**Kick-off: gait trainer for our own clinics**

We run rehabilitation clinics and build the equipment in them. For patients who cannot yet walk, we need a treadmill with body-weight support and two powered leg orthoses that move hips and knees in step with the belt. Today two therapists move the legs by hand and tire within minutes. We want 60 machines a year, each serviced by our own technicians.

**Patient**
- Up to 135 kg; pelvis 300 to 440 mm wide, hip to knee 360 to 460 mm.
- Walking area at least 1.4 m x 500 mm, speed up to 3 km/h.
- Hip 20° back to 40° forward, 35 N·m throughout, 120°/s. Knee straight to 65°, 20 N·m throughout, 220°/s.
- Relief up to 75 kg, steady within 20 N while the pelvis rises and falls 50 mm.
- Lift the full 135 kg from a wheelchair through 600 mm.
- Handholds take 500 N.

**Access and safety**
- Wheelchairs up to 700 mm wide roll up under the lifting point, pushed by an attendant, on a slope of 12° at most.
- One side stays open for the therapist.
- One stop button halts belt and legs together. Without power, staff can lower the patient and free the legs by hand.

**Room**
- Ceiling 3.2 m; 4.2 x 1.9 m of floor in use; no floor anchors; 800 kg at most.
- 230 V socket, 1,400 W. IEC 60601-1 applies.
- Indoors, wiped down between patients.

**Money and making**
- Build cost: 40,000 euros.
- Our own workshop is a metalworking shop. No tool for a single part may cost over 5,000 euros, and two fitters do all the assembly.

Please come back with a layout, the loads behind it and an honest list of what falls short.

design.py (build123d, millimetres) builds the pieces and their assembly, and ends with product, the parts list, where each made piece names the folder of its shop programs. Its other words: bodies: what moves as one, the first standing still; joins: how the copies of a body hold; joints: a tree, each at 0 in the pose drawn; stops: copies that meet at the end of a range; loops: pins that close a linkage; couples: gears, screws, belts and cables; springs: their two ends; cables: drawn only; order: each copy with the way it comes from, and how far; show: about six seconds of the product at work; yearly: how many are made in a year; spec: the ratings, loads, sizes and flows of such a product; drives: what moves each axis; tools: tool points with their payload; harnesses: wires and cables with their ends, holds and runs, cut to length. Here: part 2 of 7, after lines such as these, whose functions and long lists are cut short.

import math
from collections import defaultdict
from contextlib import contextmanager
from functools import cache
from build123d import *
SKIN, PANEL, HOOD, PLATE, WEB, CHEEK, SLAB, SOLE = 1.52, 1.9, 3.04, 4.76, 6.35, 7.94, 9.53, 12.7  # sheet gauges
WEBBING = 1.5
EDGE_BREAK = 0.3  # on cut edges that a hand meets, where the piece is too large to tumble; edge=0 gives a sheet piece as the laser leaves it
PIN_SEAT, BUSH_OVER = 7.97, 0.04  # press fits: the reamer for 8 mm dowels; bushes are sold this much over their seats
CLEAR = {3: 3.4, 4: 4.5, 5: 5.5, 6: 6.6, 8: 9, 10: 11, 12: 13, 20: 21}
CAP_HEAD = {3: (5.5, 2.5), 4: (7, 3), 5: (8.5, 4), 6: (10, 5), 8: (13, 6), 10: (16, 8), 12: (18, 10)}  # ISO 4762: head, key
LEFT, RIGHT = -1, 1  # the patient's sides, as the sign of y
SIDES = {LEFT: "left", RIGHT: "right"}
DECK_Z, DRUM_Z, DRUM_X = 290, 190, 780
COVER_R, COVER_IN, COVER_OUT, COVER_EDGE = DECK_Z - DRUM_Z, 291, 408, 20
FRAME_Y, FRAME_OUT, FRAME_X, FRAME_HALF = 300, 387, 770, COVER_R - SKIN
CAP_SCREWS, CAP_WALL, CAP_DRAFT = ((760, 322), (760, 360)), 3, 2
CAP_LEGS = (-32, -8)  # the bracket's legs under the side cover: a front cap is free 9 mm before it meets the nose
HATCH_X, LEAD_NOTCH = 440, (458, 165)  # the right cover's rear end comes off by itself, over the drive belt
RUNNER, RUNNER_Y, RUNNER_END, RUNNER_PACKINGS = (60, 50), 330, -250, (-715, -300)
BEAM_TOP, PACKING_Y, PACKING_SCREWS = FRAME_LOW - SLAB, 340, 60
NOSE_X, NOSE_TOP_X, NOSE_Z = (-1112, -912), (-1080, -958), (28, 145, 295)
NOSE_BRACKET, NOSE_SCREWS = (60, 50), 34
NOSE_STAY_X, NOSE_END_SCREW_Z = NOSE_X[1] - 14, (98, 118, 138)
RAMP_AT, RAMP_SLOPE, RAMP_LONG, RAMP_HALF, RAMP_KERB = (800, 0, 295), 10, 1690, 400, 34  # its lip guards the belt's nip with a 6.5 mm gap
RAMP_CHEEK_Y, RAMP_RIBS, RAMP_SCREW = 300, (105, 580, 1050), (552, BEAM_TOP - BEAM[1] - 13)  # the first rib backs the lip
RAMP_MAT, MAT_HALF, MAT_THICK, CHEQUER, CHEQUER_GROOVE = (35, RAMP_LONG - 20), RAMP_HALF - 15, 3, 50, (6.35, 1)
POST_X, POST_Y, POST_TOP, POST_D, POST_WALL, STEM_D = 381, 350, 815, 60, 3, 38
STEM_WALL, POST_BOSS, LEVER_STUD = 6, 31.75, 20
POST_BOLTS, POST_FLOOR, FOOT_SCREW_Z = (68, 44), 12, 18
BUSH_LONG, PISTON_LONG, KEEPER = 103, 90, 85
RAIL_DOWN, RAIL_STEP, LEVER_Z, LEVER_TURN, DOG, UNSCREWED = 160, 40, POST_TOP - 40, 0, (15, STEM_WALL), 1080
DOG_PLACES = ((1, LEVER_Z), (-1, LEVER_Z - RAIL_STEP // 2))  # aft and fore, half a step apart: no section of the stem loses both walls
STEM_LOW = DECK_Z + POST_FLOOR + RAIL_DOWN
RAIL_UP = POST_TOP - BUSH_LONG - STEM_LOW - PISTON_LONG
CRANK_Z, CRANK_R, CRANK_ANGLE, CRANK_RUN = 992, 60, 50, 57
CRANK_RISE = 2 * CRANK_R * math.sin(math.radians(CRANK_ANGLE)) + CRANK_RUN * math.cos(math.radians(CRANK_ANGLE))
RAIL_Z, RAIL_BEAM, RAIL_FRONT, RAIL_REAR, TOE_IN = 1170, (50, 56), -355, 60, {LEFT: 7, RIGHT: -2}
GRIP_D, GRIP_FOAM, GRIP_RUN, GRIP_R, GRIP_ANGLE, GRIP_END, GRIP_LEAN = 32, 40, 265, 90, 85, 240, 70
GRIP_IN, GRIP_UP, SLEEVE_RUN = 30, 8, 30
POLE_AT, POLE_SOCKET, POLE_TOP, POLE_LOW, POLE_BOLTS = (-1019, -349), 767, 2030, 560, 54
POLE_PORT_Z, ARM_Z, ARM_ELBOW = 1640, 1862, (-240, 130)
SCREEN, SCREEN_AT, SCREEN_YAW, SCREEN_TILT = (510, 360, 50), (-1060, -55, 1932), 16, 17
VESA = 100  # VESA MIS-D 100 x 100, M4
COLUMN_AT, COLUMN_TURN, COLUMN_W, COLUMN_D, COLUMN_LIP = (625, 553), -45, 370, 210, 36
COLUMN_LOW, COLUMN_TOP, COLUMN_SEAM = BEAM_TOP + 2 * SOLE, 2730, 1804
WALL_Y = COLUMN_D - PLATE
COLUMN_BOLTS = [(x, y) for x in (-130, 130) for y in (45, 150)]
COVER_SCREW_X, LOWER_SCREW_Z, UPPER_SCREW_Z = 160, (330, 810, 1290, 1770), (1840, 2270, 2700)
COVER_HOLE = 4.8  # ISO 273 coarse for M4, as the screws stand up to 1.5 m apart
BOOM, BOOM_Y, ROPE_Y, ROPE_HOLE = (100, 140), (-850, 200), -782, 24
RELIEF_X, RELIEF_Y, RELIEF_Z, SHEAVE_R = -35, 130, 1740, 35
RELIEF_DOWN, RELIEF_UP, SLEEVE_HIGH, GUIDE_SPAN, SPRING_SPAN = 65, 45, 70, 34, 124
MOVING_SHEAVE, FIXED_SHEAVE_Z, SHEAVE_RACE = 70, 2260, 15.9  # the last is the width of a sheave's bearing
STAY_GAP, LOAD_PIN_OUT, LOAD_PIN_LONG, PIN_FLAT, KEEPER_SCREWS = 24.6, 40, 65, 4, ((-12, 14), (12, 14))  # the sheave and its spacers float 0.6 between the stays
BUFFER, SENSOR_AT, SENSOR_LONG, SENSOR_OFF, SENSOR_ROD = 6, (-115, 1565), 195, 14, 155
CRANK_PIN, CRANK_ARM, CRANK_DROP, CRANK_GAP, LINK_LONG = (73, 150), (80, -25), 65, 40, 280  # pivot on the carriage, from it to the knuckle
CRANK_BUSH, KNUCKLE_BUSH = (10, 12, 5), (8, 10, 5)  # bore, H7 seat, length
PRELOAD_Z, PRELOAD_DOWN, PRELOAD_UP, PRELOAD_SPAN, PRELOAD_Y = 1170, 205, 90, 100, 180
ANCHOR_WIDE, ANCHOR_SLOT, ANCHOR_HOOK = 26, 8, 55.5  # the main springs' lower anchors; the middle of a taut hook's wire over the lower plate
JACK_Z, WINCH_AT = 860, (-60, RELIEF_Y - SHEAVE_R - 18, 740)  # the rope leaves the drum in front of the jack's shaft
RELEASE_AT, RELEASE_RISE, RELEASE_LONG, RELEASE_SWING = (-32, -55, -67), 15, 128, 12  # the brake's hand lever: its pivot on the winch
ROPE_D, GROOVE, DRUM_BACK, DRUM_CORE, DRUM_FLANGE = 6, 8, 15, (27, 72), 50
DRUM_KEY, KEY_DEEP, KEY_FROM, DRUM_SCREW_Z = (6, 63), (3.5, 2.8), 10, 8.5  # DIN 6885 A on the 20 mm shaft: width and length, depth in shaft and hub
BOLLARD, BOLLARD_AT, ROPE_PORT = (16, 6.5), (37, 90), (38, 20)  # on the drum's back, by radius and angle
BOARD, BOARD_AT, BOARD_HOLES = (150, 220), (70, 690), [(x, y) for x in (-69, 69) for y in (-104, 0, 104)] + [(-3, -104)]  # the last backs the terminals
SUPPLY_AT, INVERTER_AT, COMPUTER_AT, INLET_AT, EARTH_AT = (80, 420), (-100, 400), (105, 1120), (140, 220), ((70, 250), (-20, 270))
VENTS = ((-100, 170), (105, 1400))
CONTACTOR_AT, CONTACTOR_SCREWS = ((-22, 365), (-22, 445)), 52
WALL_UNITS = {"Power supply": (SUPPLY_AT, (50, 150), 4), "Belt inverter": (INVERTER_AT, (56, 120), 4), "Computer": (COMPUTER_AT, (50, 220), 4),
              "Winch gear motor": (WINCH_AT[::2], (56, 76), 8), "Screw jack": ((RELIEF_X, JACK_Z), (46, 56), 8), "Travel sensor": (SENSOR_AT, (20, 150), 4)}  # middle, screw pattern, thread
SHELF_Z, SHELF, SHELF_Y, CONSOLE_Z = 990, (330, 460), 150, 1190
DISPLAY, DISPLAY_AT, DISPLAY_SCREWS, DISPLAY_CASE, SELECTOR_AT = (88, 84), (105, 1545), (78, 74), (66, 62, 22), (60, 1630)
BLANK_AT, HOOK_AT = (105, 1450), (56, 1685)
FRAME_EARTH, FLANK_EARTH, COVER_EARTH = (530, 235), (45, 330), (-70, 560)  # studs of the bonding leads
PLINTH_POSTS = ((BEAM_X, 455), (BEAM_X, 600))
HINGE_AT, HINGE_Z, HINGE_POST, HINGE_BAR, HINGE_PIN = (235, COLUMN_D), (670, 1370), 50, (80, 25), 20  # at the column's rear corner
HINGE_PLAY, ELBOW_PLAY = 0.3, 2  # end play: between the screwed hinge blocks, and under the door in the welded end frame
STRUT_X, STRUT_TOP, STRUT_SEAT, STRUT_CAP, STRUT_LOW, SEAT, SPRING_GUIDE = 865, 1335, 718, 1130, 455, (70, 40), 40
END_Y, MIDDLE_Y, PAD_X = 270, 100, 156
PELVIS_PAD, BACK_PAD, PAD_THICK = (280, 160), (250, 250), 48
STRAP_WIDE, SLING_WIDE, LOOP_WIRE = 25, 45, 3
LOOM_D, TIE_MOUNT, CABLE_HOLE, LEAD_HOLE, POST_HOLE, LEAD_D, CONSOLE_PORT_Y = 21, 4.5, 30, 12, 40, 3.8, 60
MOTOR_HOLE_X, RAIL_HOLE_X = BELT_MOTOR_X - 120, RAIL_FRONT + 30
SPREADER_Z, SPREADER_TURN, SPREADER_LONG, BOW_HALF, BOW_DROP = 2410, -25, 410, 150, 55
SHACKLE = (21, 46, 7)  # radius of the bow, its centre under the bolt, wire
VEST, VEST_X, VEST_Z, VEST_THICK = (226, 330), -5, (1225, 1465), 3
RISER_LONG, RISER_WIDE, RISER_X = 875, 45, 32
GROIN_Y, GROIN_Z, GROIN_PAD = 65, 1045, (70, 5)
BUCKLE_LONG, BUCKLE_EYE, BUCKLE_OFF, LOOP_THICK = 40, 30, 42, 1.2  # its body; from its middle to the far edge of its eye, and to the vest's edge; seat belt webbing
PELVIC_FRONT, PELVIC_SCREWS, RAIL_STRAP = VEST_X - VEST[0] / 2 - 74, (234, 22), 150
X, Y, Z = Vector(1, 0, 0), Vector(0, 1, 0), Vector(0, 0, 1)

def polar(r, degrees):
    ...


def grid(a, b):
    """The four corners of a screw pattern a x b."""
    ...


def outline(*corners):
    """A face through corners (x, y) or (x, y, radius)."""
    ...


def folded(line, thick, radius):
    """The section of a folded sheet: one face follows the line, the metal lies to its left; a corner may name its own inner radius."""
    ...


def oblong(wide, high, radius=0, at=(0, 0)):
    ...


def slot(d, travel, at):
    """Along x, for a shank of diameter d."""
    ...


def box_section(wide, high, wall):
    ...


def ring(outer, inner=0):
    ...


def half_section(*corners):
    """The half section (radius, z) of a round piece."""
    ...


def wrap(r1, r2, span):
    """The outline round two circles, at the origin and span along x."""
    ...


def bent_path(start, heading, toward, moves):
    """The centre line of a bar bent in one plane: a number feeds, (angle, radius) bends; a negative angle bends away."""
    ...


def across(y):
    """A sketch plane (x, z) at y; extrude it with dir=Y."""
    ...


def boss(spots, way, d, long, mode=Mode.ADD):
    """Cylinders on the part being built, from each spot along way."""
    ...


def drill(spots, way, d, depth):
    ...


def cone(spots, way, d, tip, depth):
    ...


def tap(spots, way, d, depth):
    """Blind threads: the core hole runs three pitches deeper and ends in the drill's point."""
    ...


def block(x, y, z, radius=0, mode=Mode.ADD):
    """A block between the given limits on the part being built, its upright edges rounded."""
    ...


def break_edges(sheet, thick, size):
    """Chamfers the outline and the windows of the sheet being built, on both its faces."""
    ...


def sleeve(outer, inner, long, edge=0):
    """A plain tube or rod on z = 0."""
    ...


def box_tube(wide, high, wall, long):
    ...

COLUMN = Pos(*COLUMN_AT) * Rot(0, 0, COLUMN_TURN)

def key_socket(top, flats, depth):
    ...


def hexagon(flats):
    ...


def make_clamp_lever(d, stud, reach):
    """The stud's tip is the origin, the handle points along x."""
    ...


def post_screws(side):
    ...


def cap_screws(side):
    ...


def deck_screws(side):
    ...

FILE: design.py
def side_cover(side, front, rear, edge):
    line = [(side * COVER_OUT, DRUM_Z - COVER_R), (side * COVER_OUT, DECK_Z), (side * COVER_IN, DECK_Z)][::side]
    with BuildPart() as p:
        extrude(Plane.YZ.offset(front + 0.3) * folded(line, SKIN, COVER_EDGE - SKIN), rear - front - 0.6, dir=X)
        drill([(*at, DECK_Z) for at in post_screws(side)], -Z, CLEAR[8], SKIN)
        drill([(*at, DECK_Z) for at in cap_screws(side) + deck_screws(side)], -Z, CLEAR[5], SKIN)
        drill([(POST_X, side * POST_Y, DECK_Z)], -Z, POST_HOLE + 2, SKIN)
        if side == RIGHT:  # the leads leave for the column under the plinth, through a notch that lifts off them
            extrude(across(COVER_OUT) * oblong(LEAD_NOTCH[1], 270, 20, (LEAD_NOTCH[0], DRUM_Z - COVER_R)), SKIN, dir=-Y, mode=Mode.SUBTRACT)
        break_edges(p, SKIN, edge)
    return p.part


def make_left_cover(edge=EDGE_BREAK):
    return side_cover(LEFT, -DRUM_X, DRUM_X, edge)


def make_right_cover(edge=EDGE_BREAK):
    return side_cover(RIGHT, -DRUM_X, HATCH_X, edge)


def make_drive_hatch(edge=EDGE_BREAK):
    return side_cover(RIGHT, HATCH_X, DRUM_X, edge)


def cap_section(inset):
    """The end cap's outside from its rim to its axis, or its inside if inset by the wall."""
    return [(COVER_R - inset, COVER_IN), (COVER_R - CAP_DRAFT - inset, COVER_OUT - inset, COVER_EDGE - inset), (0, COVER_OUT - inset)]


def make_end_cap():
    """Half round about z, which points outward."""
    with BuildPart() as p:
        revolve(half_section(*cap_section(0), *cap_section(CAP_WALL)[::-1]), Axis.Z)
        split(bisect_by=Plane.YZ)
    return p.part


def make_cap_bracket():
    """Its tab is bonded into the end cap; its legs slide between the frame's flanges"""
    half, web, tip = FRAME_HALF - WEB, COVER_OUT - CAP_WALL, FRAME_Y + 15
    with BuildPart() as p:
        extrude(Plane.YZ.offset(CAP_LEGS[0]) * folded([(half, tip), (half, web), (-half, web), (-half, tip)], WEB, 8), CAP_LEGS[1] - CAP_LEGS[0], dir=X)
        block((CAP_LEGS[1], 55), (-35, 35), (web - WEB, web))
        fillet(p.edges().filter_by(Axis.Z).group_by(Axis.X)[-1], 10)
        for k in (-1, 1):
            drill([(x - DRUM_X, k * half, y) for x, y in CAP_SCREWS], -Y * k, 5, WEB)
    return p.part


def nose_line():
    (front, rear), (top_front, top_rear), (low, knee, top) = NOSE_X, NOSE_TOP_X, NOSE_Z
    return [(rear, low), (rear, knee), (top_rear, top), (top_front, top), (front, knee), (front, low)]


def nose_screws(x, z):
    return [(x, side * RUNNER_Y + k * NOSE_SCREWS / 2, z) for side in SIDES for k in (-1, 1)]


def make_nose_hood(edge=EDGE_BREAK):
    with BuildPart() as p:
        extrude(Plane.XZ * folded([(NOSE_TOP_X[1] + 1, NOSE_Z[2]), *nose_line()[3:]], HOOD, 5), COVER_OUT - HOOD, both=True)
        drill(nose_screws(NOSE_X[0], BEAM_TOP - RUNNER[1] / 2), X, CLEAR[6], HOOD)
        drill([(POLE_AT[0] + x, POLE_AT[1] + y, NOSE_Z[2]) for x, y in grid(POLE_BOLTS, POLE_BOLTS)], -Z, CLEAR[8], HOOD)
        drill([(*POLE_AT, NOSE_Z[2])], -Z, 32, HOOD)
        break_edges(p, HOOD, edge)
    return p.part


def make_nose_back(edge=EDGE_BREAK):
    low, knee, top = (Vector(c) for c in nose_line()[:3])
    under_hood = knee + (top - knee) * (1 - HOOD / (top.Y - knee.Y))
    with BuildPart() as p:
        extrude(Plane.XZ * folded([(c.X, c.Y) for c in (low, knee, under_hood)], HOOD, 5), COVER_OUT - HOOD, both=True)
        for side in SIDES:
            extrude(Plane.YZ.offset(NOSE_X[1]) * oblong(RUNNER[0] + 2, 2 * BEAM_TOP + 1, 0, (side * RUNNER_Y, 0)), HOOD, dir=-X, mode=Mode.SUBTRACT)
        break_edges(p, HOOD, edge)
    return p.part


def make_nose_end():
    with BuildPart() as p:
        extrude(Plane.XZ * outline(*[(x, z, 5 + HOOD if z > NOSE_Z[0] else 0) for x, z in nose_line()]), HOOD / 2, both=True)
        drill([(NOSE_STAY_X, -HOOD, z) for z in NOSE_END_SCREW_Z], Y, CLEAR[4], 2 * HOOD)
    return p.part


def make_nose_bracket():
    with BuildPart() as p:
        extrude(Plane.YZ * oblong(*NOSE_BRACKET), WEB, dir=X)
        drill([(0, k * NOSE_SCREWS / 2, 0) for k in (-1, 1)], X, 6, WEB)
    return p.part


def make_nose_stay():
    """Stands on a runner; the nose's end wall is screwed to its edge, which is y = 0."""
    wide, high = COVER_OUT - HOOD - RUNNER_Y + RUNNER[0] / 2, NOSE_Z[1] - BEAM_TOP - 2
    with BuildPart() as p:
        extrude(Plane.YZ * oblong(wide, high, 0, (-wide / 2, BEAM_TOP + high / 2)), CHEEK / 2, both=True)
        tap([(0, 0, z) for z in NOSE_END_SCREW_Z], -Y, 4, 11)
    return p.part


def make_ramp(edge=EDGE_BREAK):
    """Along x down the slope, its underside on z = 0."""
    with BuildPart() as p:
        extrude(Plane.YZ * folded([(-RAMP_HALF, RAMP_KERB), (-RAMP_HALF, 0), (RAMP_HALF, 0), (RAMP_HALF, RAMP_KERB)], WEB, 8), RAMP_LONG, dir=X)
        break_edges(p, WEB, edge)
    return p.part


CHEQUER_X, CHEQUER_Y = range(RAMP_MAT[0] + CHEQUER, RAMP_MAT[1] - CHEQUER // 2, CHEQUER), [k * CHEQUER for k in range(-7, 8)]


def make_ramp_mat():
    """Chequered against slipping."""
    wide, deep = CHEQUER_GROOVE
    with BuildPart() as p:
        block(RAMP_MAT, (-MAT_HALF, MAT_HALF), (0, MAT_THICK), 5)
        with Locations(*[(x, 0, MAT_THICK) for x in CHEQUER_X]):
            Box(wide, 2 * RAMP_HALF, 2 * deep, mode=Mode.SUBTRACT)
        with Locations(*[(RAMP_LONG / 2, y, MAT_THICK) for y in CHEQUER_Y]):
            Box(RAMP_LONG, wide, 2 * deep, mode=Mode.SUBTRACT)
    return p.part


def make_ramp_cheek(edge=EDGE_BREAK):
    """Stands on the floor under the ramp; its tongue is screwed to the base"""
    tongue, head = RAMP_SCREW[0] - RAMP_AT[0], DRUM_X + COVER_R + 8 - RAMP_AT[0]
    under = lambda x: RAMP_AT[2] - x * math.tan(math.radians(RAMP_SLOPE))
    with BuildPart() as p:
        with BuildSketch(Plane.XZ):
            add(outline((tongue - 16, 0), (1560, 0), (1560, under(1560)), (head, under(head)), (head, 40, 20), (tongue - 16, 40, 8)))
            for x0, x1 in ((170, 520), (630, 980)):
                add(outline((x0, 40, 15), (x1, 40, 15), (x1, under(x1) - 45, 15), (x0, under(x0) - 45, 15)), mode=Mode.SUBTRACT)
        extrude(amount=PLATE / 2, both=True)
        drill([(tongue, -PLATE, RAMP_SCREW[1])], Y, CLEAR[8], 2 * PLATE)
        break_edges(p, PLATE, edge)
    return p.part


def make_ramp_rib():
    return box_tube(40, 40, 3, 2 * RAMP_CHEEK_Y - PLATE)


# ================================================================ handrails, pole and screen
def make_post_foot():
    with BuildPart() as p:
        revolve(half_section((POST_HOLE / 2, 0), (50, 0), (50, 24), (48, 26), (POST_D / 2 + 0.1, 26), (POST_D / 2 + 0.1, POST_FLOOR), (POST_HOLE / 2, POST_FLOOR)), Axis.Z)
        drill([(*at, 26) for at in grid(*POST_BOLTS)], -Z, CLEAR[8], 26)
        drill([(*at, 26) for at in grid(*POST_BOLTS)], -Z, 14, 9)
        drill([(0, 50, FOOT_SCREW_Z)], -Y, 6, 22)  # a set screw holds the tube's turn while it is welded
    return p.part


def make_post_tube():
    long = POST_TOP - DECK_Z - POST_FLOOR
    with BuildPart() as p:
        extrude(ring(POST_D, POST_D - 2 * POST_WALL), long)
        for k, z in DOG_PLACES:
            drill([(k * POST_D / 2, 0, long + z - POST_TOP)], -X * k, math.ceil(POST_BOSS), 12)
        drill([(POST_D / 2, 0, long - KEEPER)], -X, CLEAR[4], 6)
    return p.part


def make_post_boss():
    """Welded into the post's wall for its clamp lever."""
    return sleeve(POST_BOSS, LEVER_STUD, 23)


def make_screw_boss():
    """Welded on a thin tube for the thread of an M6 clamp screw"""
    with BuildPart() as p:
        extrude(ring(16, 6), 9)
    return p.part


def make_post_bush():
    inside, bore = POST_D / 2 - POST_WALL - 0.1, STEM_D / 2 + 0.15
    with BuildPart() as p:
        revolve(half_section((bore, -BUSH_LONG), (inside - 1, -BUSH_LONG), (inside, 2 - BUSH_LONG), (inside, 0), (POST_D / 2, 0), (POST_D / 2, 4), (POST_D / 2 - 2, 6), (bore + 1, 6), (bore, 5)), Axis.Z)
        for k, z in DOG_PLACES:
            drill([(k * POST_D / 2, 0, z - POST_TOP)], -X * k, CLEAR[LEVER_STUD], 16)
        drill([(POST_D / 2, 0, -KEEPER)], -X, 4, 14)
    return p.part


def make_post_piston():
    """Guides the inner tube's lower end and stops it both ways"""
    outside = POST_D - 2 * POST_WALL - 0.5
    with BuildPart() as p:
        add(sleeve(outside, STEM_D + 0.1, PISTON_LONG, 1))
        drill([(outside / 2, 0, PISTON_LONG / 2)], -X, 5, 12)
    return p.part


STEM_MOVES = [CRANK_Z - STEM_LOW, (CRANK_ANGLE, CRANK_R), CRANK_RUN, (-CRANK_ANGLE, CRANK_R), RAIL_Z - 10 - CRANK_Z - CRANK_RISE]
GRIP_MOVES = [GRIP_IN + GRIP_RUN, (GRIP_ANGLE, GRIP_R), GRIP_END]


def make_post_lever():
    with BuildPart() as p:
        add(make_clamp_lever(13, 40, 108))
        extrude(ring(LEVER_STUD), 40)
        extrude(ring(LEVER_STUD, DOG[0] - 0.2), DOG[1], mode=Mode.SUBTRACT)
    return p.part


def rail_stem(side):
    """Rises along z and cranks out toward x. The dog points of two levers enter its two rows of holes, against sinking and swinging"""
    with BuildPart() as p:
        sweep(ring(STEM_D, STEM_D - 2 * STEM_WALL), bent_path((0, 0, 0), Z, X, STEM_MOVES))
        drill([(STEM_D / 2, 0, PISTON_LONG / 2)], -X, 5, STEM_WALL + 2)
        for k, z in DOG_PLACES:
            drill([(0, 0, z - STEM_LOW - step) for step in range(-RAIL_DOWN, RAIL_UP + 1, RAIL_STEP)], Vector(polar(k, side * (LEVER_TURN - 90))), DOG[0], STEM_D)
    return p.part


def make_left_rail_stem():
    return rail_stem(LEFT)


def make_right_rail_stem():
    return rail_stem(RIGHT)


def make_rail_beam():
    with BuildPart() as p:
        extrude(Plane.YZ.offset(RAIL_FRONT) * box_section(*RAIL_BEAM, 3), RAIL_REAR - RAIL_FRONT, dir=X)
        drill([(0, 0, -RAIL_BEAM[1] / 2)], Z, STEM_D + 0.1, 3)
        drill([(RAIL_HOLE_X, 0, RAIL_BEAM[1] / 2)], -Z, LEAD_HOLE, 3)
    return p.part


def rail_plate(hole):
    with BuildPart() as p:
        extrude(Plane.YZ * oblong(*RAIL_BEAM, 4.5), PLATE, dir=X)
        if hole:
            drill([(0, 0, GRIP_UP)], X, hole, PLATE)
    return p.part


def make_rail_front_plate():
    return rail_plate(GRIP_D + 0.2)


def make_rail_rear_plate():
    return rail_plate(0)


def make_grip_tube():
    with BuildPart() as p:
        sweep(Plane.YZ.offset(GRIP_IN) * ring(GRIP_D, GRIP_D - 6), bent_path((GRIP_IN, 0, 0), -X, Z, GRIP_MOVES))
    return p.part


def make_grip_sleeve():
    start = SLEEVE_RUN - GRIP_RUN
    path = bent_path((start, 0, 0), -X, Z, [SLEEVE_RUN, *GRIP_MOVES[1:]])
    with BuildPart() as p:
        sweep(Plane.YZ.offset(start) * ring(GRIP_FOAM, GRIP_D), path)
        boss([path @ 1], path % 1, GRIP_FOAM - 1, 4)
    return p.part


def make_switch_saddle():
    """Sits on the grip tube, which runs along x, and carries a switch box."""
    with BuildPart() as p:
        block((-34, 34), (-25, 25), (-25, 25))
        drill([(-34, 0, 0)], X, GRIP_D + 0.5, 68)
        drill([(0, 0, -25)], Z, 6, 12)
        drill([(k * 24, k * 20.5, -25) for k in (-1, 1)], Z, CLEAR[4], 50)
    return p.part


def make_switch_box():
    with BuildPart() as p:
        extrude(oblong(84, 76, 8), 42)
        fillet(p.edges().group_by(Axis.Z)[-1], 4)
        boss([(42, 0, 16)], X, 15, 12)
        drill([(0, 0, 42)], -Z, 22.1, 20)
        drill([(k * 24, k * 20.5, 0) for k in (-1, 1)], Z, 4, 12)
    return p.part


def make_switch_button(d, high):
    with BuildPart() as p:
        with BuildSketch(Plane.XZ):
            with Locations((0, 6)):
                Ellipse(d / 2, high)
            add(oblong(d, high, 0, (d / 2, 6 + high / 2)), mode=Mode.INTERSECT)
            add(oblong(11, 26, 0, (5.5, -7)))
        revolve(axis=Axis.Z)
    return p.part


def make_rail_strap():
    """Hook-and-loop strap round the left grip tube, which runs along x; its tail hangs down."""
    r = GRIP_D / 2 + WEBBING
    with BuildPart() as p:
        extrude(Plane.YZ * folded([(-r + 4, -r), (r, -r), (r, r), (-r, r), (-r, -RAIL_STRAP)], WEBBING, GRIP_D / 2 - 1), STRAP_WIDE / 2, both=True)
    return p.part


def make_pole_foot():
    with BuildPart() as p:
        revolve(half_section((16, 0), (55, 0), (55, 34, 22), (36, 50), (POST_D / 2 + 0.1, 50), (POST_D / 2 + 0.1, POST_FLOOR), (16, POST_FLOOR)), Axis.Z)
        tap([(*at, 0) for at in grid(POLE_BOLTS, POLE_BOLTS)], Z, 8, 16)
    return p.part


def make_pole_socket():
    long = POLE_SOCKET - NOSE_Z[2] - POST_FLOOR
    with BuildPart() as p:
        extrude(ring(POST_D, POST_D - 2 * POST_WALL), long)
        drill([(POST_D / 2, 0, long - 40)], -X, CLEAR[6], 6)
        drill([(POST_D / 2, 0, long - KEEPER)], -X, CLEAR[4], 6)
    return p.part


def make_pole():
    with BuildPart() as p:
        extrude(ring(STEM_D, STEM_D - 6), POLE_TOP - POLE_LOW)
        drill([(STEM_D / 2, 0, PISTON_LONG / 2)], -X, 5, 6)
        drill([(STEM_D / 2, 0, POLE_PORT_Z - POLE_LOW)], -X, 25, 12)
    return p.part


def make_pole_plug():
    skirt = (STEM_D - 6 + BUSH_OVER) / 2
    with BuildPart() as p:
        revolve(half_section((0, -12), (skirt, -12), (skirt, 0), (STEM_D / 2, 0), (STEM_D / 2, 5, 3), (0, 5)), Axis.Z)
    return p.part


SCREEN_BACK = Pos(SCREEN_AT) * Rot(0, 0, SCREEN_YAW) * Rot(0, SCREEN_TILT, 0) * Plane.YZ.location  # z toward the patient, y up


def make_screen_arm():
    """Pole clamp, two links and a tilting VESA plate; the pole's axis is z."""
    plate = Pos(-POLE_AT[0], -POLE_AT[1], -ARM_Z) * SCREEN_BACK
    elbow, wrist = Vector(ARM_ELBOW), (plate * Pos(0, 0, -55)).position
    with BuildPart() as p:
        revolve(half_section((0, -50), (29, -50, 3), (29, -18), (33, -16), (33, 28, 6), (0, 28)), Axis.Z)
        for a, b, z in ((Vector(), elbow, 6), (elbow, Vector(wrist.X, wrist.Y), 48)):
            extrude(Plane(a + Z * z, Z, b - a) * oblong(34, 30, 8), (b - a).length)
        boss([elbow - Z * 16], Z, 48, 86)
        boss([(wrist.X, wrist.Y, 26)], Z, 42, wrist.Z - 4)
        boss([wrist], Plane(plate).z_dir, 30, 52)
        extrude(plate * oblong(VESA + 20, VESA + 20, 10), -4)
        drill([(plate * Pos(x, y)).position for x, y in grid(VESA, VESA)], -Plane(plate).z_dir, CLEAR[4], 4)
        drill([(0, 0, -50)], Z, STEM_D + 0.2, 80)
        drill([(0, 0, -34)], X, 8, 30)
    return p.part


def make_screen(wide, high, deep):
    """Its VESA face lies on z = 0, its display faces +z."""
    with BuildPart() as p:
        loft([oblong(wide - 110, high - 80, 20), Plane.XY.offset(deep - 24) * oblong(wide - 50, high - 40, 20)])
        extrude(Plane.XY.offset(deep - 24) * oblong(wide, high, 8), 24)
        extrude(Plane.XY.offset(deep) * oblong(wide - 40, high - 44), -3, mode=Mode.SUBTRACT)
        for k in range(-6, 7):  # vents
            extrude(oblong(5, 36, 0, (k * 16, high / 2 - 68)), 2, mode=Mode.SUBTRACT)
        drill([(*at, 0) for at in grid(VESA, VESA)], Z, 4, 10)
    return p.part


# ================================================================ column and weight relief, in the column's frame
SLEEVE_TOP, BALL_BUSH_SEAT = RELIEF_Z - RELIEF_DOWN - BUFFER, 21.03
GUIDE_LONG = RELIEF_DOWN + SLEEVE_HIGH + RELIEF_UP + 2 * BUFFER
PRELOAD_BARS = (PRELOAD_Z - PRELOAD_DOWN - 10, PRELOAD_Z + SLAB + PRELOAD_UP + 10)
LINK_TOP = (RELIEF_X + CRANK_PIN[0] + CRANK_ARM[0], RELIEF_Z + CRANK_PIN[1] + CRANK_ARM[1] + LINK_LONG)
FIXED_SHEAVE = (RELIEF_X - 2 * SHEAVE_R, FIXED_SHEAVE_Z)
SLEEVE_SCREWS = [(RELIEF_X + x, SLEEVE_TOP - SLEEVE_HIGH / 2 + z) for x, z in grid(40, 44)]
BAR_SCREWS = [(RELIEF_X + x, z) for z in PRELOAD_BARS for x in (-25, 25)]
HINGE_BLOCK_Z = (HINGE_Z[0] - SOLE - 3 - HINGE_BAR[1] / 2, HINGE_Z[1] + SOLE + 3 + HINGE_PLAY + HINGE_BAR[1] / 2)
HINGE_SCREW_Y = (45, 155)
SHELF_SCREWS = [(y, SHELF_Z - 30) for y in (40, 105, 170)]
LOOM_PORT = (130, 480)  # in the side wall under the hinge
RELEASE = Pos(RELEASE_AT) * Rot(0, 0, 180) * Rot(0, -RELEASE_RISE, 0)  # on the winch, x along the lever
RELEASE_SLOT = (WALL_Y + RELEASE_AT[1], WINCH_AT[2] + RELEASE_AT[2] + 15)


def make_column(edge=EDGE_BREAK):
    half, front = COLUMN_W / 2, PANEL
    line = [(half - COLUMN_LIP, front), (half, front), (half, COLUMN_D), (-half, COLUMN_D), (-half, front), (COLUMN_LIP - half, front)]
    back = lambda spots, d: drill([(x, COLUMN_D, z) for x, z in spots], -Y, d, PLATE)
    flank = lambda side, spots, d: drill([(side * half, y, z) for y, z in spots], -X * side, d, PLATE)
    with BuildPart() as p:
        extrude(Plane.XY.offset(COLUMN_LOW) * folded(line, PLATE, 7), COLUMN_TOP - COLUMN_LOW)
        drill([(k * COVER_SCREW_X, front, z) for k in (-1, 1) for z in LOWER_SCREW_Z + UPPER_SCREW_Z], Y, 4, PLATE)
        for (x, z), pattern, thread in WALL_UNITS.values():
            back([(x + u, z + v) for u, v in grid(*pattern)], CLEAR[thread])
        back([*SLEEVE_SCREWS, *BAR_SCREWS, LINK_TOP], CLEAR[8])
        back([(BOARD_AT[0] + x, BOARD_AT[1] + z) for x, z in BOARD_HOLES] + [(INLET_AT[0] + k * 20, INLET_AT[1]) for k in (-1, 1)], 3)
        back(EARTH_AT, 5)
        back([(x, z + k * CONTACTOR_SCREWS / 2) for x, z in CONTACTOR_AT for k in (-1, 1)], 4)
        flank(-1, [FLANK_EARTH], 5)
        with BuildSketch(across(COLUMN_D)):  # vents
            with Locations(*VENTS):
                with GridLocations(14, 1, 8, 1):
                    SlotOverall(60, 6, rotation=90)
        extrude(amount=PLATE, mode=Mode.SUBTRACT)
        extrude(across(COLUMN_D) * oblong(27.5, 47.5, 2, INLET_AT), PLATE, dir=-Y, mode=Mode.SUBTRACT)  # IEC 60320 C14 inlet
        flank(1, [(y, z) for y in HINGE_SCREW_Y for z in HINGE_BLOCK_Z], CLEAR[10])
        flank(1, [LOOM_PORT], 25)
        flank(-1, [(CONSOLE_PORT_Y, CONSOLE_Z)], 60)
        flank(-1, SHELF_SCREWS, CLEAR[6])
        flank(-1, [SELECTOR_AT], 22.3)
        flank(-1, [(DISPLAY_AT[0] + y, DISPLAY_AT[1] + z) for y, z in grid(*DISPLAY_SCREWS)], 3)
        extrude(Plane.YZ.offset(-half) * oblong(DISPLAY_CASE[0] + 1, DISPLAY_CASE[1] + 1, 2, DISPLAY_AT), PLATE, dir=X, mode=Mode.SUBTRACT)
        flank(-1, [(COLUMN_D / 2 + y, CONSOLE_Z + z) for y, z in grid(VESA, VESA)], CLEAR[4])
        flank(-1, [(RELIEF_Y, JACK_Z)], 14)
        flank(-1, [BLANK_AT], 16)
        extrude(Plane.YZ.offset(-half) * oblong(11, 36, 5, RELEASE_SLOT), PLATE, dir=X, mode=Mode.SUBTRACT)
        break_edges(p, PLATE, edge)
    return p.part


def column_plate(thick, holes, d, edge, margin=6):
    with BuildPart() as p:
        extrude(oblong(COLUMN_W + 2 * margin, COLUMN_D + 2 * margin, 10 + margin, (0, COLUMN_D / 2)), thick)
        drill([(*at, 0) for at in holes], Z, d, thick)
        break_edges(p, thick, edge)
    return p.part


def make_column_pad(edge=EDGE_BREAK):
    return column_plate(SOLE, COLUMN_BOLTS, 12, edge)


def make_column_foot(edge=EDGE_BREAK):
    with BuildPart() as p:
        add(column_plate(SOLE, COLUMN_BOLTS, CLEAR[12], edge))
        drill([(0, COLUMN_D / 2, 0)], Z, 8, SOLE)
    return p.part


def make_column_head(edge=EDGE_BREAK):
    return column_plate(SOLE, [(0, RELIEF_Y)], ROPE_HOLE, edge)


def make_hinge_doubler():
    """Inside the flank behind the upper hinge block: takes the latch's moment"""
    face = COLUMN_W / 2 - PLATE
    with BuildPart() as p:
        extrude(Plane.YZ.offset(face) * oblong(COLUMN_D - 30, 100, 6, (COLUMN_D / 2, HINGE_BLOCK_Z[1])), SLAB, dir=-X)
        drill([(face, y, HINGE_BLOCK_Z[1]) for y in HINGE_SCREW_Y], -X, CLEAR[10], SLAB)
    return p.part


def make_sheave_stay():
    """From flank to flank, one each side of the fixed sheave: they carry its load pin"""
    x, z = FIXED_SHEAVE
    with BuildPart() as p:
        extrude(Plane.XZ * oblong(COLUMN_W - 2 * PLATE, 50, 0, (0, z)), SLAB / 2, both=True)
        drill([(x, -SLAB / 2, z)], Y, 12.03, SLAB)
        drill([(x + u, -SLAB / 2, z + v) for u, v in KEEPER_SCREWS], Y, 5, SLAB)
    return p.part


def make_pin_keeper():
    """Lies in the load pin's slot, as in DIN 15058: it keeps the pin in and its measuring direction upright, and clamps nothing"""
    with BuildPart() as p:
        block((-20, 20), (PIN_FLAT, 22), (0, HOOD), 2)
        drill([(*at, 0) for at in KEEPER_SCREWS], Z, CLEAR[5], HOOD)
    return p.part


def column_cover(low, high, screws, edge):
    with BuildPart() as p:
        extrude(across(0) * oblong(COLUMN_W - 22, high - low, 3, (0, (low + high) / 2)), PANEL, dir=Y)
        drill([(k * COVER_SCREW_X, 0, z) for k in (-1, 1) for z in screws], Y, COVER_HOLE, PANEL)
        if low < COVER_EARTH[1]:
            drill([(COVER_EARTH[0], 0, COVER_EARTH[1])], Y, 5, PANEL)
        break_edges(p, PANEL, edge)
    return p.part


def make_lower_column_cover(edge=EDGE_BREAK):
    return column_cover(DECK_Z + 3, COLUMN_SEAM - 1, LOWER_SCREW_Z, edge)


def make_upper_column_cover(edge=EDGE_BREAK):
    return column_cover(COLUMN_SEAM + 1, COLUMN_TOP - 8, UPPER_SCREW_Z, edge)


BOOM_SHEAVES = (RELIEF_Y - SHEAVE_R, ROPE_Y + SHEAVE_R)


def make_boom():
    with BuildPart() as p:
        extrude(across(BOOM_Y[0]) * box_section(*BOOM, 5), BOOM_Y[1] - BOOM_Y[0], dir=Y)
        drill([(-BOOM[0] / 2, y, 0) for y in BOOM_SHEAVES], X, 12.2, BOOM[0])
        drill([(0, y, -BOOM[1] / 2) for y in (RELIEF_Y, ROPE_Y)], Z, ROPE_HOLE, 5)
    return p.part


def make_plinth(edge=EDGE_BREAK):
    """A three-cornered deck between column and treadmill, with a skirt in line with the column's flank."""
    half = COLUMN_W / 2
    reach = (COLUMN_AT[1] - COVER_OUT - 1) * math.sqrt(2)  # the side cover runs along x - y = reach
    with BuildPart() as p:
        extrude(across(-7) * folded([(half, DECK_Z), (-half, DECK_Z), (-half, DRUM_Z - COVER_R)], PANEL, 3), reach + half - 19, dir=-Y)
        extrude(outline((reach + 100, 100), (reach - 500, -500), (reach + 100, -500)), DECK_Z, mode=Mode.SUBTRACT)
        drill([(COLUMN.inverse() * Pos(*at, DECK_Z)).position for at in PLINTH_POSTS], -Z, CLEAR[6], PANEL)
        break_edges(p, PANEL, edge)
    return p.part


def make_plinth_post():
    long = DECK_Z - PANEL - BEAM_TOP
    with BuildPart() as p:
        extrude(ring(20), long)
        tap([(0, 0, long)], -Z, 6, 14)
    return p.part


def make_shelf(edge=EDGE_BREAK):
    side = -COLUMN_W / 2
    with BuildPart() as p:
        extrude(across(SHELF_Y) * folded([(side, SHELF_Z - 55), (side, SHELF_Z), (side - SHELF[0], SHELF_Z), (side - SHELF[0], SHELF_Z - 30)], PLATE, 7), SHELF[1] / 2, both=True)
        drill([(side, y, z) for y, z in SHELF_SCREWS], -X, CLEAR[6], PLATE)
        break_edges(p, PLATE, edge)
    return p.part


def make_keyboard():
    with BuildPart() as p:
        extrude(oblong(140, 380, 6), 14)
        with BuildSketch(Plane.XY.offset(14)):
            with GridLocations(21, 21, 5, 17):
                Rectangle(17, 17)
        extrude(amount=5)
    return p.part


def make_sheave():
    """About z, with a round groove, and the seat and shoulder of its 3201 bearing"""
    root, seat = SHEAVE_R - ROPE_D / 2, 15.99  # N7
    with BuildPart() as p:
        revolve(half_section((14, -10), (40, -10), (40, 10), (16.5, 10), (seat, 9.5), (seat, -SHEAVE_RACE / 2), (14, -SHEAVE_RACE / 2)), Axis.Z)
        revolve(Plane.XZ * slot(GROOVE, 20, (root + GROOVE / 2 + 10, 0)), Axis.Z, mode=Mode.SUBTRACT)
    return p.part


def make_boom_spacer():
    return sleeve(17, 12.2, (BOOM[0] - SHEAVE_RACE) / 2 - 5.1)


def make_sheave_spacer():
    return sleeve(17, 12.2, 12 - SHEAVE_RACE / 2)


SENSOR_TAB = (SENSOR_AT[0] - RELIEF_X, WALL_Y - SENSOR_OFF - RELIEF_Y)

def make_upper_plate():
    """Its tab reaches back to the travel sensor's rod."""
    x, y = SENSOR_TAB
    with BuildPart() as p:
        extrude(outline((-90, -32, 6), (90, -32, 6), (90, 32, 6), (x + 10, 32, 6), (x + 10, y + 10, 6), (-90, y + 10, 6)), SLAB)
        drill([(x, y, 0)], Z, CLEAR[6], SLAB)
        drill([(k * SPRING_SPAN / 2, 0, 0) for k in (-1, 1)], Z, 8, SLAB)
        drill([(k * GUIDE_SPAN / 2, 0, 0) for k in (-1, 1)], Z, CLEAR[6], SLAB)
    return p.part


def make_sheave_cheek():
    """Stands on the upper plate, and reaches on past the sheave to the bell cranks' pivot."""
    x, z = CRANK_PIN
    with BuildPart() as p:
        extrude(Plane.XZ * outline((-34, SLAB), (34, SLAB), (34, 80, 20), (x + 19, z - 1, 10), (x - 1, z + 18, 10), (-18, MOVING_SHEAVE + 18, 12)), PLATE / 2, both=True)
        drill([(0, -PLATE, MOVING_SHEAVE)], Y, 12.2, 2 * PLATE)
        drill([(x, -PLATE, z)], Y, CRANK_BUSH[1], 2 * PLATE)
    return p.part


def tapped_rod(d, long, thread, deep=2.5):
    """Bright bar with a thread in each end, so many diameters deep."""
    with BuildPart() as p:
        extrude(ring(d), long)
        tap([(0, 0, 0)], Z, thread, deep * thread)
        tap([(0, 0, long)], -Z, thread, deep * thread)
    return p.part


def make_carriage_rod():
    return tapped_rod(12, GUIDE_LONG, 6)


def make_carriage_bridge():
    with BuildPart() as p:
        extrude(oblong(60, 30, 5), SLAB)
        drill([(k * GUIDE_SPAN / 2, 0, 0) for k in (-1, 1)], Z, CLEAR[6], SLAB)
    return p.part


def make_guide_sleeve():
    back = WALL_Y - RELIEF_Y
    with BuildPart() as p:
        block((-31, 31), (-16, back), (-SLEEVE_HIGH, 0))
        drill([(k * GUIDE_SPAN / 2, 0, 0) for k in (-1, 1)], -Z, BALL_BUSH_SEAT, SLEEVE_HIGH)
        tap([(x - RELIEF_X, back, z - SLEEVE_TOP) for x, z in SLEEVE_SCREWS], -Y, 8, 18)
    return p.part


def make_bell_crank():
    """About its knuckle; two stand either side of the compensator spring."""
    x, z = -CRANK_ARM[0], -CRANK_ARM[1]
    with BuildPart() as p:
        extrude(Plane.XZ * outline((12, 9, 10), (x - 8, z + 15, 10), (x - 15, z - 8, 10), (-11, -9, 8), (-10, -CRANK_DROP - 11, 9), (10, -CRANK_DROP - 11, 9)), SLAB / 2, both=True)
        drill([(0, -SLAB, 0)], Y, 6, 2 * SLAB)
        drill([(x, -SLAB, z), (0, -SLAB, -CRANK_DROP)], Y, CLEAR[6], 2 * SLAB)
    return p.part


def make_crank_bar():
    return tapped_rod(10, CRANK_GAP, 6, 2)


def make_crank_link():
    with BuildPart() as p:
        extrude(Plane.XZ * oblong(24, LINK_LONG + 24, 11, (0, LINK_LONG / 2)), PLATE / 2, both=True)
        drill([(0, -PLATE, 0)], Y, KNUCKLE_BUSH[1], 2 * PLATE)
        drill([(0, -PLATE, LINK_LONG)], Y, CRANK_BUSH[1], 2 * PLATE)
    return p.part


def make_shoulder_screw(d, long, stud):
    head, high = CAP_HEAD[d][0] / 2, 0.7 * d
    with BuildPart() as p:
        revolve(half_section((0, -stud), (d / 2 - 1, -stud), (d / 2 - 1, 0), (d / 2, 0), (d / 2, long), (head, long), (head, long + high), (0, long + high)), Axis.Z)
        key_socket(long + high, d / 2, 3)
    return p.part


CRANK_FACE = CRANK_GAP / 2 + SLAB
LINK_POST = WALL_Y - RELIEF_Y - CRANK_FACE - PLATE - 0.4


def make_link_post():
    """Stands on the column's back wall: pivot of the links and upper anchor of the compensator spring."""
    with BuildPart() as p:
        extrude(ring(22), LINK_POST)
        tap([(0, 0, 0)], Z, 8, 13.2)
        tap([(0, 0, LINK_POST)], -Z, 8, 15)
    return p.part


def make_set_collar(bore, outer, wide, screw):
    """DIN 705."""
    with BuildPart() as p:
        extrude(ring(outer, bore + 0.04), wide)
        drill([(0, 0, wide / 2)], X, screw, outer)
    return p.part


PIN_HOOK, EYE_HOOK = 7.25, 25.5  # the middle of a hook's wire, from its pin's axis and from its eye bolt's seat
COMPENSATOR_LONG, MAIN_LONG = LINK_LONG + CRANK_DROP + 2 * PIN_HOOK, RELIEF_Z - PRELOAD_Z - SLAB - EYE_HOOK - ANCHOR_HOOK
COMPENSATOR = dict(wire=4.5, outer=28, active_coils=47, free_length=254.5, fitted_length=COMPENSATOR_LONG, ends="hooks")  # 720 N: leaves 7 N of the main springs' change over 35 mm either way
MAIN_SPRING = dict(wire=5.9, outer=52, active_coils=47, free_length=370, fitted_length=MAIN_LONG, ends="hooks")  # 2.68 N/mm each: 5 to 85 kg of relief at the rope
BALANCE_SPRING = dict(wire=9, outer=62, active_coils=28, free_length=545, fitted_length=STRUT_CAP - STRUT_SEAT - SEAT[1] / 2, ends="closed")  # 16 N/mm


def coil(spring):
    return sleeve(spring["outer"], spring["outer"] - 2 * spring["wire"], spring["fitted_length"])


def make_compensator_spring():
    with BuildPart() as p:
        add(coil(COMPENSATOR))
        drill([(0, -15, z) for z in (PIN_HOOK, COMPENSATOR_LONG - PIN_HOOK)], Y, 10.1, 30)  # the eyes of its hooks
    return p.part


def make_main_spring():
    return coil(MAIN_SPRING)


def make_lower_plate():
    with BuildPart() as p:
        extrude(outline((-90, -30, 8), (90, -30, 8), (90, 20, 8), (66, 68, 8), (-66, 68, 8), (-90, 20, 8)), SLAB)
        drill([(k * PRELOAD_SPAN / 2, PRELOAD_Y - RELIEF_Y, 0) for k in (-1, 1)], Z, 12.2, SLAB)
        drill([(0, 0, 0)], Z, 28.4, SLAB)
        drill([(k * 21, 0, 0) for k in (-1, 1)], Z, 5, SLAB)
    return p.part


def make_spring_anchor():
    """Stands on the lower plate. With little preload and the carriage down, the closed spring hangs from its upper eye and its lower hook runs down the slot"""
    half, crown = ANCHOR_WIDE / 2, ANCHOR_HOOK + MAIN_SPRING["wire"] / 2
    top = crown + half - ANCHOR_SLOT / 2
    with BuildPart() as p:
        extrude(Plane.YZ * outline((-half, 0), (half, 0), (half, top, half), (-half, top, half)), PLATE / 2, both=True)
        extrude(Plane.YZ * oblong(ANCHOR_SLOT, 2 * crown, ANCHOR_SLOT / 2), PLATE, both=True, mode=Mode.SUBTRACT)
    return p.part


def make_preload_bar():
    """Holds the ends of the lower plate's guide rods and stops the plate"""
    back = WALL_Y - PRELOAD_Y
    with BuildPart() as p:
        block((-65, 65), (back - 40, back), (-10, 10))
        drill([(k * PRELOAD_SPAN / 2, 0, -10) for k in (-1, 1)], Z, CLEAR[6], 20)
        tap([(x - RELIEF_X, back, 0) for x, _ in BAR_SCREWS[:2]], -Y, 8, 18)
    return p.part


def make_preload_rod():
    return tapped_rod(12, PRELOAD_BARS[1] - PRELOAD_BARS[0] - 20, 6)


def wall_threads(name):
    """The tapped holes by which a unit hangs on the back wall; the wall is y = 0."""
    _, pattern, thread = WALL_UNITS[name]
    drill([(x, 0, z) for x, z in grid(*pattern)], -Y, thread, 2.2 * thread)


def make_screw_jack():
    spindle = RELIEF_Y - WALL_Y
    with BuildPart() as p:
        block((-36, 36), (spindle - 32, 0), (-40, 40), 5)
        boss([(0, spindle, 40)], Z, 44, 12)
        boss([(-36, spindle, 0)], -X, 40, 30)
        drill([(0, spindle, 52)], -Z, 16.1, 80)
        drill([(0, spindle, 10)], -Z, 44.5, 20)
        drill([(-66, spindle, 0)], X, 12.1, 50)
        wall_threads("Screw jack")
    return p.part


def make_jack_spindle():
    with BuildPart() as p:
        boss([(0, 0, -28)], Z, 16, PRELOAD_BARS[1] + 50 - JACK_Z)
        extrude(ring(43.5), 9.9, both=True)  # bevel wheel
    return p.part


def make_jack_pinion():
    return sleeve(12, 0, COLUMN_W / 2 + RELIEF_X - 22 + 32)


def make_jack_nut():
    with BuildPart() as p:
        extrude(ring(28, 16.1), 22)
        extrude(ring(54, 16.1), -10)
        drill([(k * 21, 0, 0) for k in (-1, 1)], -Z, CLEAR[5], 10)
    return p.part


def make_winch_gear_motor():
    shaft = WINCH_AT[1] - WALL_Y
    with BuildPart() as p:
        block((-40, 40), (shaft - 48, 0), (-52, 52), 6)
        boss([(0, -55, -52)], -Z, 84, 30)  # spring brake
        boss([(0, -55, -82)], -Z, 78, 125)
        boss([(0, -55, -207)], -Z, 64, 25)  # centrifugal brake
        block((-25, 30), (shaft - 45, shaft + 5), (-92, -52), 4)  # limit switches and potentiometer
        extrude(RELEASE * Plane.XZ.location * oblong(26, 22, 0, (7, -2)), 4.1, both=True, mode=Mode.SUBTRACT)
        extrude(RELEASE * Plane.XZ.location * ring(6.1), 10.1, both=True, mode=Mode.SUBTRACT)
        drill([(-40, shaft, 0)], X, 20.1, 60)
        wall_threads("Winch gear motor")
    return p.part


def make_brake_lever():
    """Along x from its pivot, out through the column's flank. Held down it lifts the spring brake without power, and the patient's weight runs the rope out against the centrifugal brake."""
    with BuildPart() as p:
        boss([(-4, 0, 0)], X, 8, RELEASE_LONG + 4)
        boss([(0, -10, 0)], Y, 6, 20)
    return p.part


def make_release_knob():
    with BuildPart() as p:
        Sphere(16)
        drill([(0, 0, 1)], -Z, 8, 17)
    return p.part


KEY_SEAT, KEYWAY_TOP = Plane((10 - KEY_DEEP[0], 0, KEY_FROM + DRUM_KEY[1] / 2), x_dir=Z, z_dir=X), 10 + KEY_DEEP[1]


def make_drum_key():
    wide, long = DRUM_KEY
    with BuildPart() as p:
        extrude(oblong(long, wide, wide / 2), wide)
    return p.part


def make_winch_shaft():
    """As sold, with the seat of its parallel key."""
    with BuildPart() as p:
        boss([(0, 0, -60)], Z, 20, 135)
        add(KEY_SEAT * make_drum_key(), mode=Mode.SUBTRACT)
    return p.part


def make_winch_drum():
    """Four dead turns stay on it; the rope's end passes the inner flange, and its spliced eye lies round a bollard on the flange's back."""
    core, (inner, outer) = SHEAVE_R - ROPE_D / 2, DRUM_CORE
    with BuildPart() as p:
        revolve(half_section((10.015, 2), (20, 2), (20, DRUM_BACK), (DRUM_FLANGE, DRUM_BACK), (DRUM_FLANGE, inner), (core, inner), (core, outer), (DRUM_FLANGE, outer), (DRUM_FLANGE, outer + 5), (10.015, outer + 5)), Axis.Z)
        block((0, KEYWAY_TOP), (-DRUM_KEY[0] / 2, DRUM_KEY[0] / 2), (2, outer + 5), mode=Mode.SUBTRACT)
        drill([(0, 0, DRUM_SCREW_Z)], -Y, 6, 20)
        drill([(*polar(*ROPE_PORT), DRUM_BACK)], Z, 11, inner - DRUM_BACK)
        cone([(*polar(*ROPE_PORT), DRUM_BACK)], Z, 17, 11, 3)
        drill([(*polar(*BOLLARD_AT), DRUM_BACK)], Z, 8, inner - DRUM_BACK)
    return p.part


def make_thimble():
    """Points along x, up the rope."""
    with BuildPart() as p:
        extrude(Face(wrap(11, 4, 22), [wrap(7.5, 1, 21)]), 4, both=True)
    return p.part


def make_contactor():
    with BuildPart() as p:
        extrude(oblong(22, CONTACTOR_SCREWS + 12, 6), 5)
        extrude(ring(40), 50)
        drill([(0, k * CONTACTOR_SCREWS / 2, 0) for k in (-1, 1)], Z, CLEAR[4], 5)
    return p.part


def make_blanking_plug():
    with BuildPart() as p:
        revolve(half_section((0, -7), (8, -7), (8, 0), (10, 0), (10, 2, 1.5), (0, 2)), Axis.Z)
    return p.part


def make_strap_hook():
    """Its back lies on z = 0, y is up."""
    with BuildPart() as p:
        extrude(oblong(26, 32, 4), 3)
        extrude(Plane.YZ * folded([(-10, 2), (-10, 20), (8, 20)][::-1], 4, 4), 7, both=True)
    return p.part


def make_power_supply():
    with BuildPart() as p:
        block((-62, 62), (-41, 0), (-112.5, 112.5))
        block((-55, 55), (-41, -18), (-112.5, -98), mode=Mode.SUBTRACT)  # terminals
        drill([(20, -41, 60)], Y, 56, 2)  # fan
        wall_threads("Power supply")
    return p.part


def make_belt_inverter():
    with BuildPart() as p:
        block((-38, 38), (-135, 0), (-72, 72), 4)
        block((-24, 24), (-135, -133), (15, 55), mode=Mode.SUBTRACT)
        wall_threads("Belt inverter")
    return p.part


def make_computer():
    with BuildPart() as p:
        block((-38, 38), (-150, 0), (-130, 130), 4)
        for x in range(-27, 28, 9):  # cooling ribs
            block((x - 2, x + 2), (-150, -140), (-130, 130), mode=Mode.SUBTRACT)
        wall_threads("Computer")
    return p.part


def make_transformer():
    with BuildPart() as p:
        revolve(half_section((4.5, 0), (84, 0), (84, 90, 18), (20, 90, 6), (20, 12), (4.5, 12)), Axis.Z)
    return p.part


def make_mains_inlet():
    with BuildPart() as p:
        extrude(outline((-25, 0, 4), (-15.5, -25.7, 2), (15.5, -25.7, 2), (25, 0, 4), (15.5, 25.7, 2), (-15.5, 25.7, 2)), 3)
        extrude(oblong(27, 47, 2), -32)
        block((-12, 12), (-21, -4), (-14, 3), 2, Mode.SUBTRACT)
        block((-9, 9), (8, 20), (3, 6))
        drill([(k * 20, 0, 0) for k in (-1, 1)], Z, CLEAR[3], 3)
    return p.part


def make_load_pin():
    """The fixed sheave's axle, with the sheave's middle at z = 0 and the keeper's slot on top: it weighs both falls of the rope"""
    face = STAY_GAP / 2 + SLAB
    with BuildPart() as p:
        boss([(0, 0, LOAD_PIN_OUT)], -Z, 12, LOAD_PIN_LONG)
        chamfer(p.edges().filter_by(GeomType.CIRCLE), 0.5)
        block((-6, 6), (PIN_FLAT, 6), (face - 0.1, face + HOOD + 0.1), mode=Mode.SUBTRACT)
    return p.part


def make_travel_sensor():
    """Reads where the relief carriage floats"""
    half = SENSOR_LONG / 2
    with BuildPart() as p:
        block((-15, 15), (-10, 0), (-half, half))
        block((-9, 9), (-SENSOR_OFF - 9, 0), (-half, half), 2)
        drill([(0, -SENSOR_OFF, half)], -Z, 6.1, SENSOR_LONG - 20)
        wall_threads("Travel sensor")
    return p.part


def make_sensor_rod():
    with BuildPart() as p:
        revolve(half_section((0, -SENSOR_ROD), (3, -SENSOR_ROD), (3, -4), (5, -4), (5, 0), (2.5, 0), (2.5, 17), (0, 17)), Axis.Z)
    return p.part


def make_relief_display():
    with BuildPart() as p:
        extrude(oblong(*DISPLAY, 5), 4)
        extrude(oblong(*DISPLAY_CASE[:2], 2), -DISPLAY_CASE[2])
        extrude(Plane.XY.offset(4) * oblong(62, 54, 2), -1, mode=Mode.SUBTRACT)
        drill([(*at, 0) for at in grid(*DISPLAY_SCREWS)], Z, CLEAR[3], 4)
    return p.part


def make_winch_switch():
    with BuildPart() as p:
        revolve(half_section((0, -32), (10, -32), (10, -14), (11, -14), (11, 0), (22, 0), (22, 4), (16, 6), (15, 14, 2), (0, 14)), Axis.Z)
        block((-15, 15), (-4, 4), (12, 27), 3)
    return p.part


def make_clinch_stud(d, long):
    return sleeve(d, 0, long)


def make_standoff():
    with BuildPart() as p:
        extrude(hexagon(5.5), 8)
        extrude(ring(3), -4.5)
        drill([(0, 0, 8)], -Z, 3, 6)
    return p.part


def make_drive_board():
    with BuildPart() as p:
        extrude(oblong(*BOARD), 1.6)
        drill([(*at, 0) for at in BOARD_HOLES], Z, 3.2, 1.6)
    return p.part


# ================================================================ spreader and harness
def make_spreader_bar():
    with BuildPart() as p:
        extrude(Plane.YZ * oblong(25, 25), (SPREADER_LONG - WEB) / 2, both=True)
        drill([(0, 0, 12.5)], -Z, 10, 25)
    return p.part


def make_spreader_bow(edge=EDGE_BREAK):
    half = [(45, 20, 40), (BOW_HALF + 13, -22, 20), (BOW_HALF + 13, -BOW_DROP - 12, 12), (BOW_HALF - 20, -BOW_DROP - 12, 12), (45, -20, 60)]
    with BuildPart() as p:
        extrude(Plane.YZ * outline(*half, *[(-y, z, r) for y, z, r in half[::-1]]), WEB / 2, both=True)
        drill([(-WEB, side * BOW_HALF, -BOW_DROP) for side in SIDES], X, CLEAR[8], 2 * WEB)
        break_edges(p, WEB, edge)
    return p.part


def make_shackle():
    """Hangs in the xz plane from its bolt at the origin."""
    r, drop, wire = SHACKLE
    eye = (WEB + wire) / 2 + 0.1
    half = [(eye, 0), (eye, -17, 8), (r, -34, 12), (r, -drop - r, r)]
    with BuildPart() as p:
        sweep(Pos(eye, 0) * ring(wire), Plane.XZ * Wire(outline(*half, *[(-x, *rest) for x, *rest in half[::-1]]).edges().sort_by(Axis.Y)[:-1]))
        for k in (-1, 1):
            boss([(k * WEB / 2, 0, 0)], X * k, 18, wire + 0.2)
        drill([(-r, 0, 0)], X, 8.2, 2 * r)
    return p.part


def make_riser_strap():
    """Hangs down z from the crown of its sewn loop; gathered at the top."""
    half = RISER_WIDE / 2
    with BuildPart() as p:
        extrude(Plane.YZ * folded([(0, -RISER_LONG), (0, -50), (-9, -12), (-9, 0), (9, 0), (9, -12), (0.8, -50), (0.8, -85)], 2, 4), half, both=True)
        for k in (-1, 1):
            extrude(Plane.XZ * outline((k * 8, 10), (k * 8, -90), (k * half, -150), (k * half, 10)), 15, both=True, mode=Mode.SUBTRACT)
    return p.part


def make_vest():
    """Wraps the trunk and closes at the front."""
    x, y = VEST[0] / 2, VEST[1] / 2
    with BuildPart() as p:
        extrude(folded([(-x, -2), (-x, -y), (x, -y), (x, y), (-x, y), (-x, 2)], VEST_THICK, 60), VEST_Z[1] - VEST_Z[0])
    return p.part


def make_vest_belt():
    """Hook-and-loop band across the vest's front."""
    with BuildPart() as p:
        extrude(Plane.YZ * oblong(190, 50, 5), 3, dir=-X)
    return p.part


def make_groin_strap():
    """Sewn into the vest's back; its front end is drawn tight in a buckle."""
    front, back = -VEST[0] / 2 - 3, VEST[0] / 2 - VEST_THICK
    with BuildPart() as p:
        extrude(Plane.XZ * folded([(front, VEST_Z[0] - BUCKLE_OFF + BUCKLE_LONG / 2), (front, GROIN_Z), (back, GROIN_Z), (back, VEST_Z[0] + 70)], 3, 95), RISER_WIDE / 2, both=True)
    return p.part


def make_groin_pad():
    front, back, top = -VEST[0] / 2, VEST[0] / 2 - VEST_THICK - 3, VEST_Z[0] - BUCKLE_OFF - BUCKLE_LONG / 2 - 1
    with BuildPart() as p:
        extrude(Plane.XZ * folded([(front, top), (front, GROIN_Z + 3), (back, GROIN_Z + 3), (back, top)], GROIN_PAD[1], 95 - GROIN_PAD[1]), GROIN_PAD[0] / 2, both=True)
    return p.part


def make_pelvic_strap():
    """Screwed to the back of the pelvis plate; two meet in a buckle and draw the pelvis onto its pad. They are unbuckled before the orthosis is raised or swung away."""
    back, flank = PAD_X + PLATE + 2, PELVIS_PAD[0] / 2 + 2
    line = [(back, MIDDLE_Y + 1), (back, flank, 5), (130, VEST[1] / 2 + 3), (PELVIC_FRONT - 2, VEST[1] / 2 + 3), (PELVIC_FRONT - 2, 1)]
    with BuildPart() as p:
        extrude(folded(line, 2, 70), RISER_WIDE / 2, both=True)
        drill([(back, y, z) for y, z in grid(*PELVIC_SCREWS)[2:]], -X, CLEAR[6], 2)
    return p.part
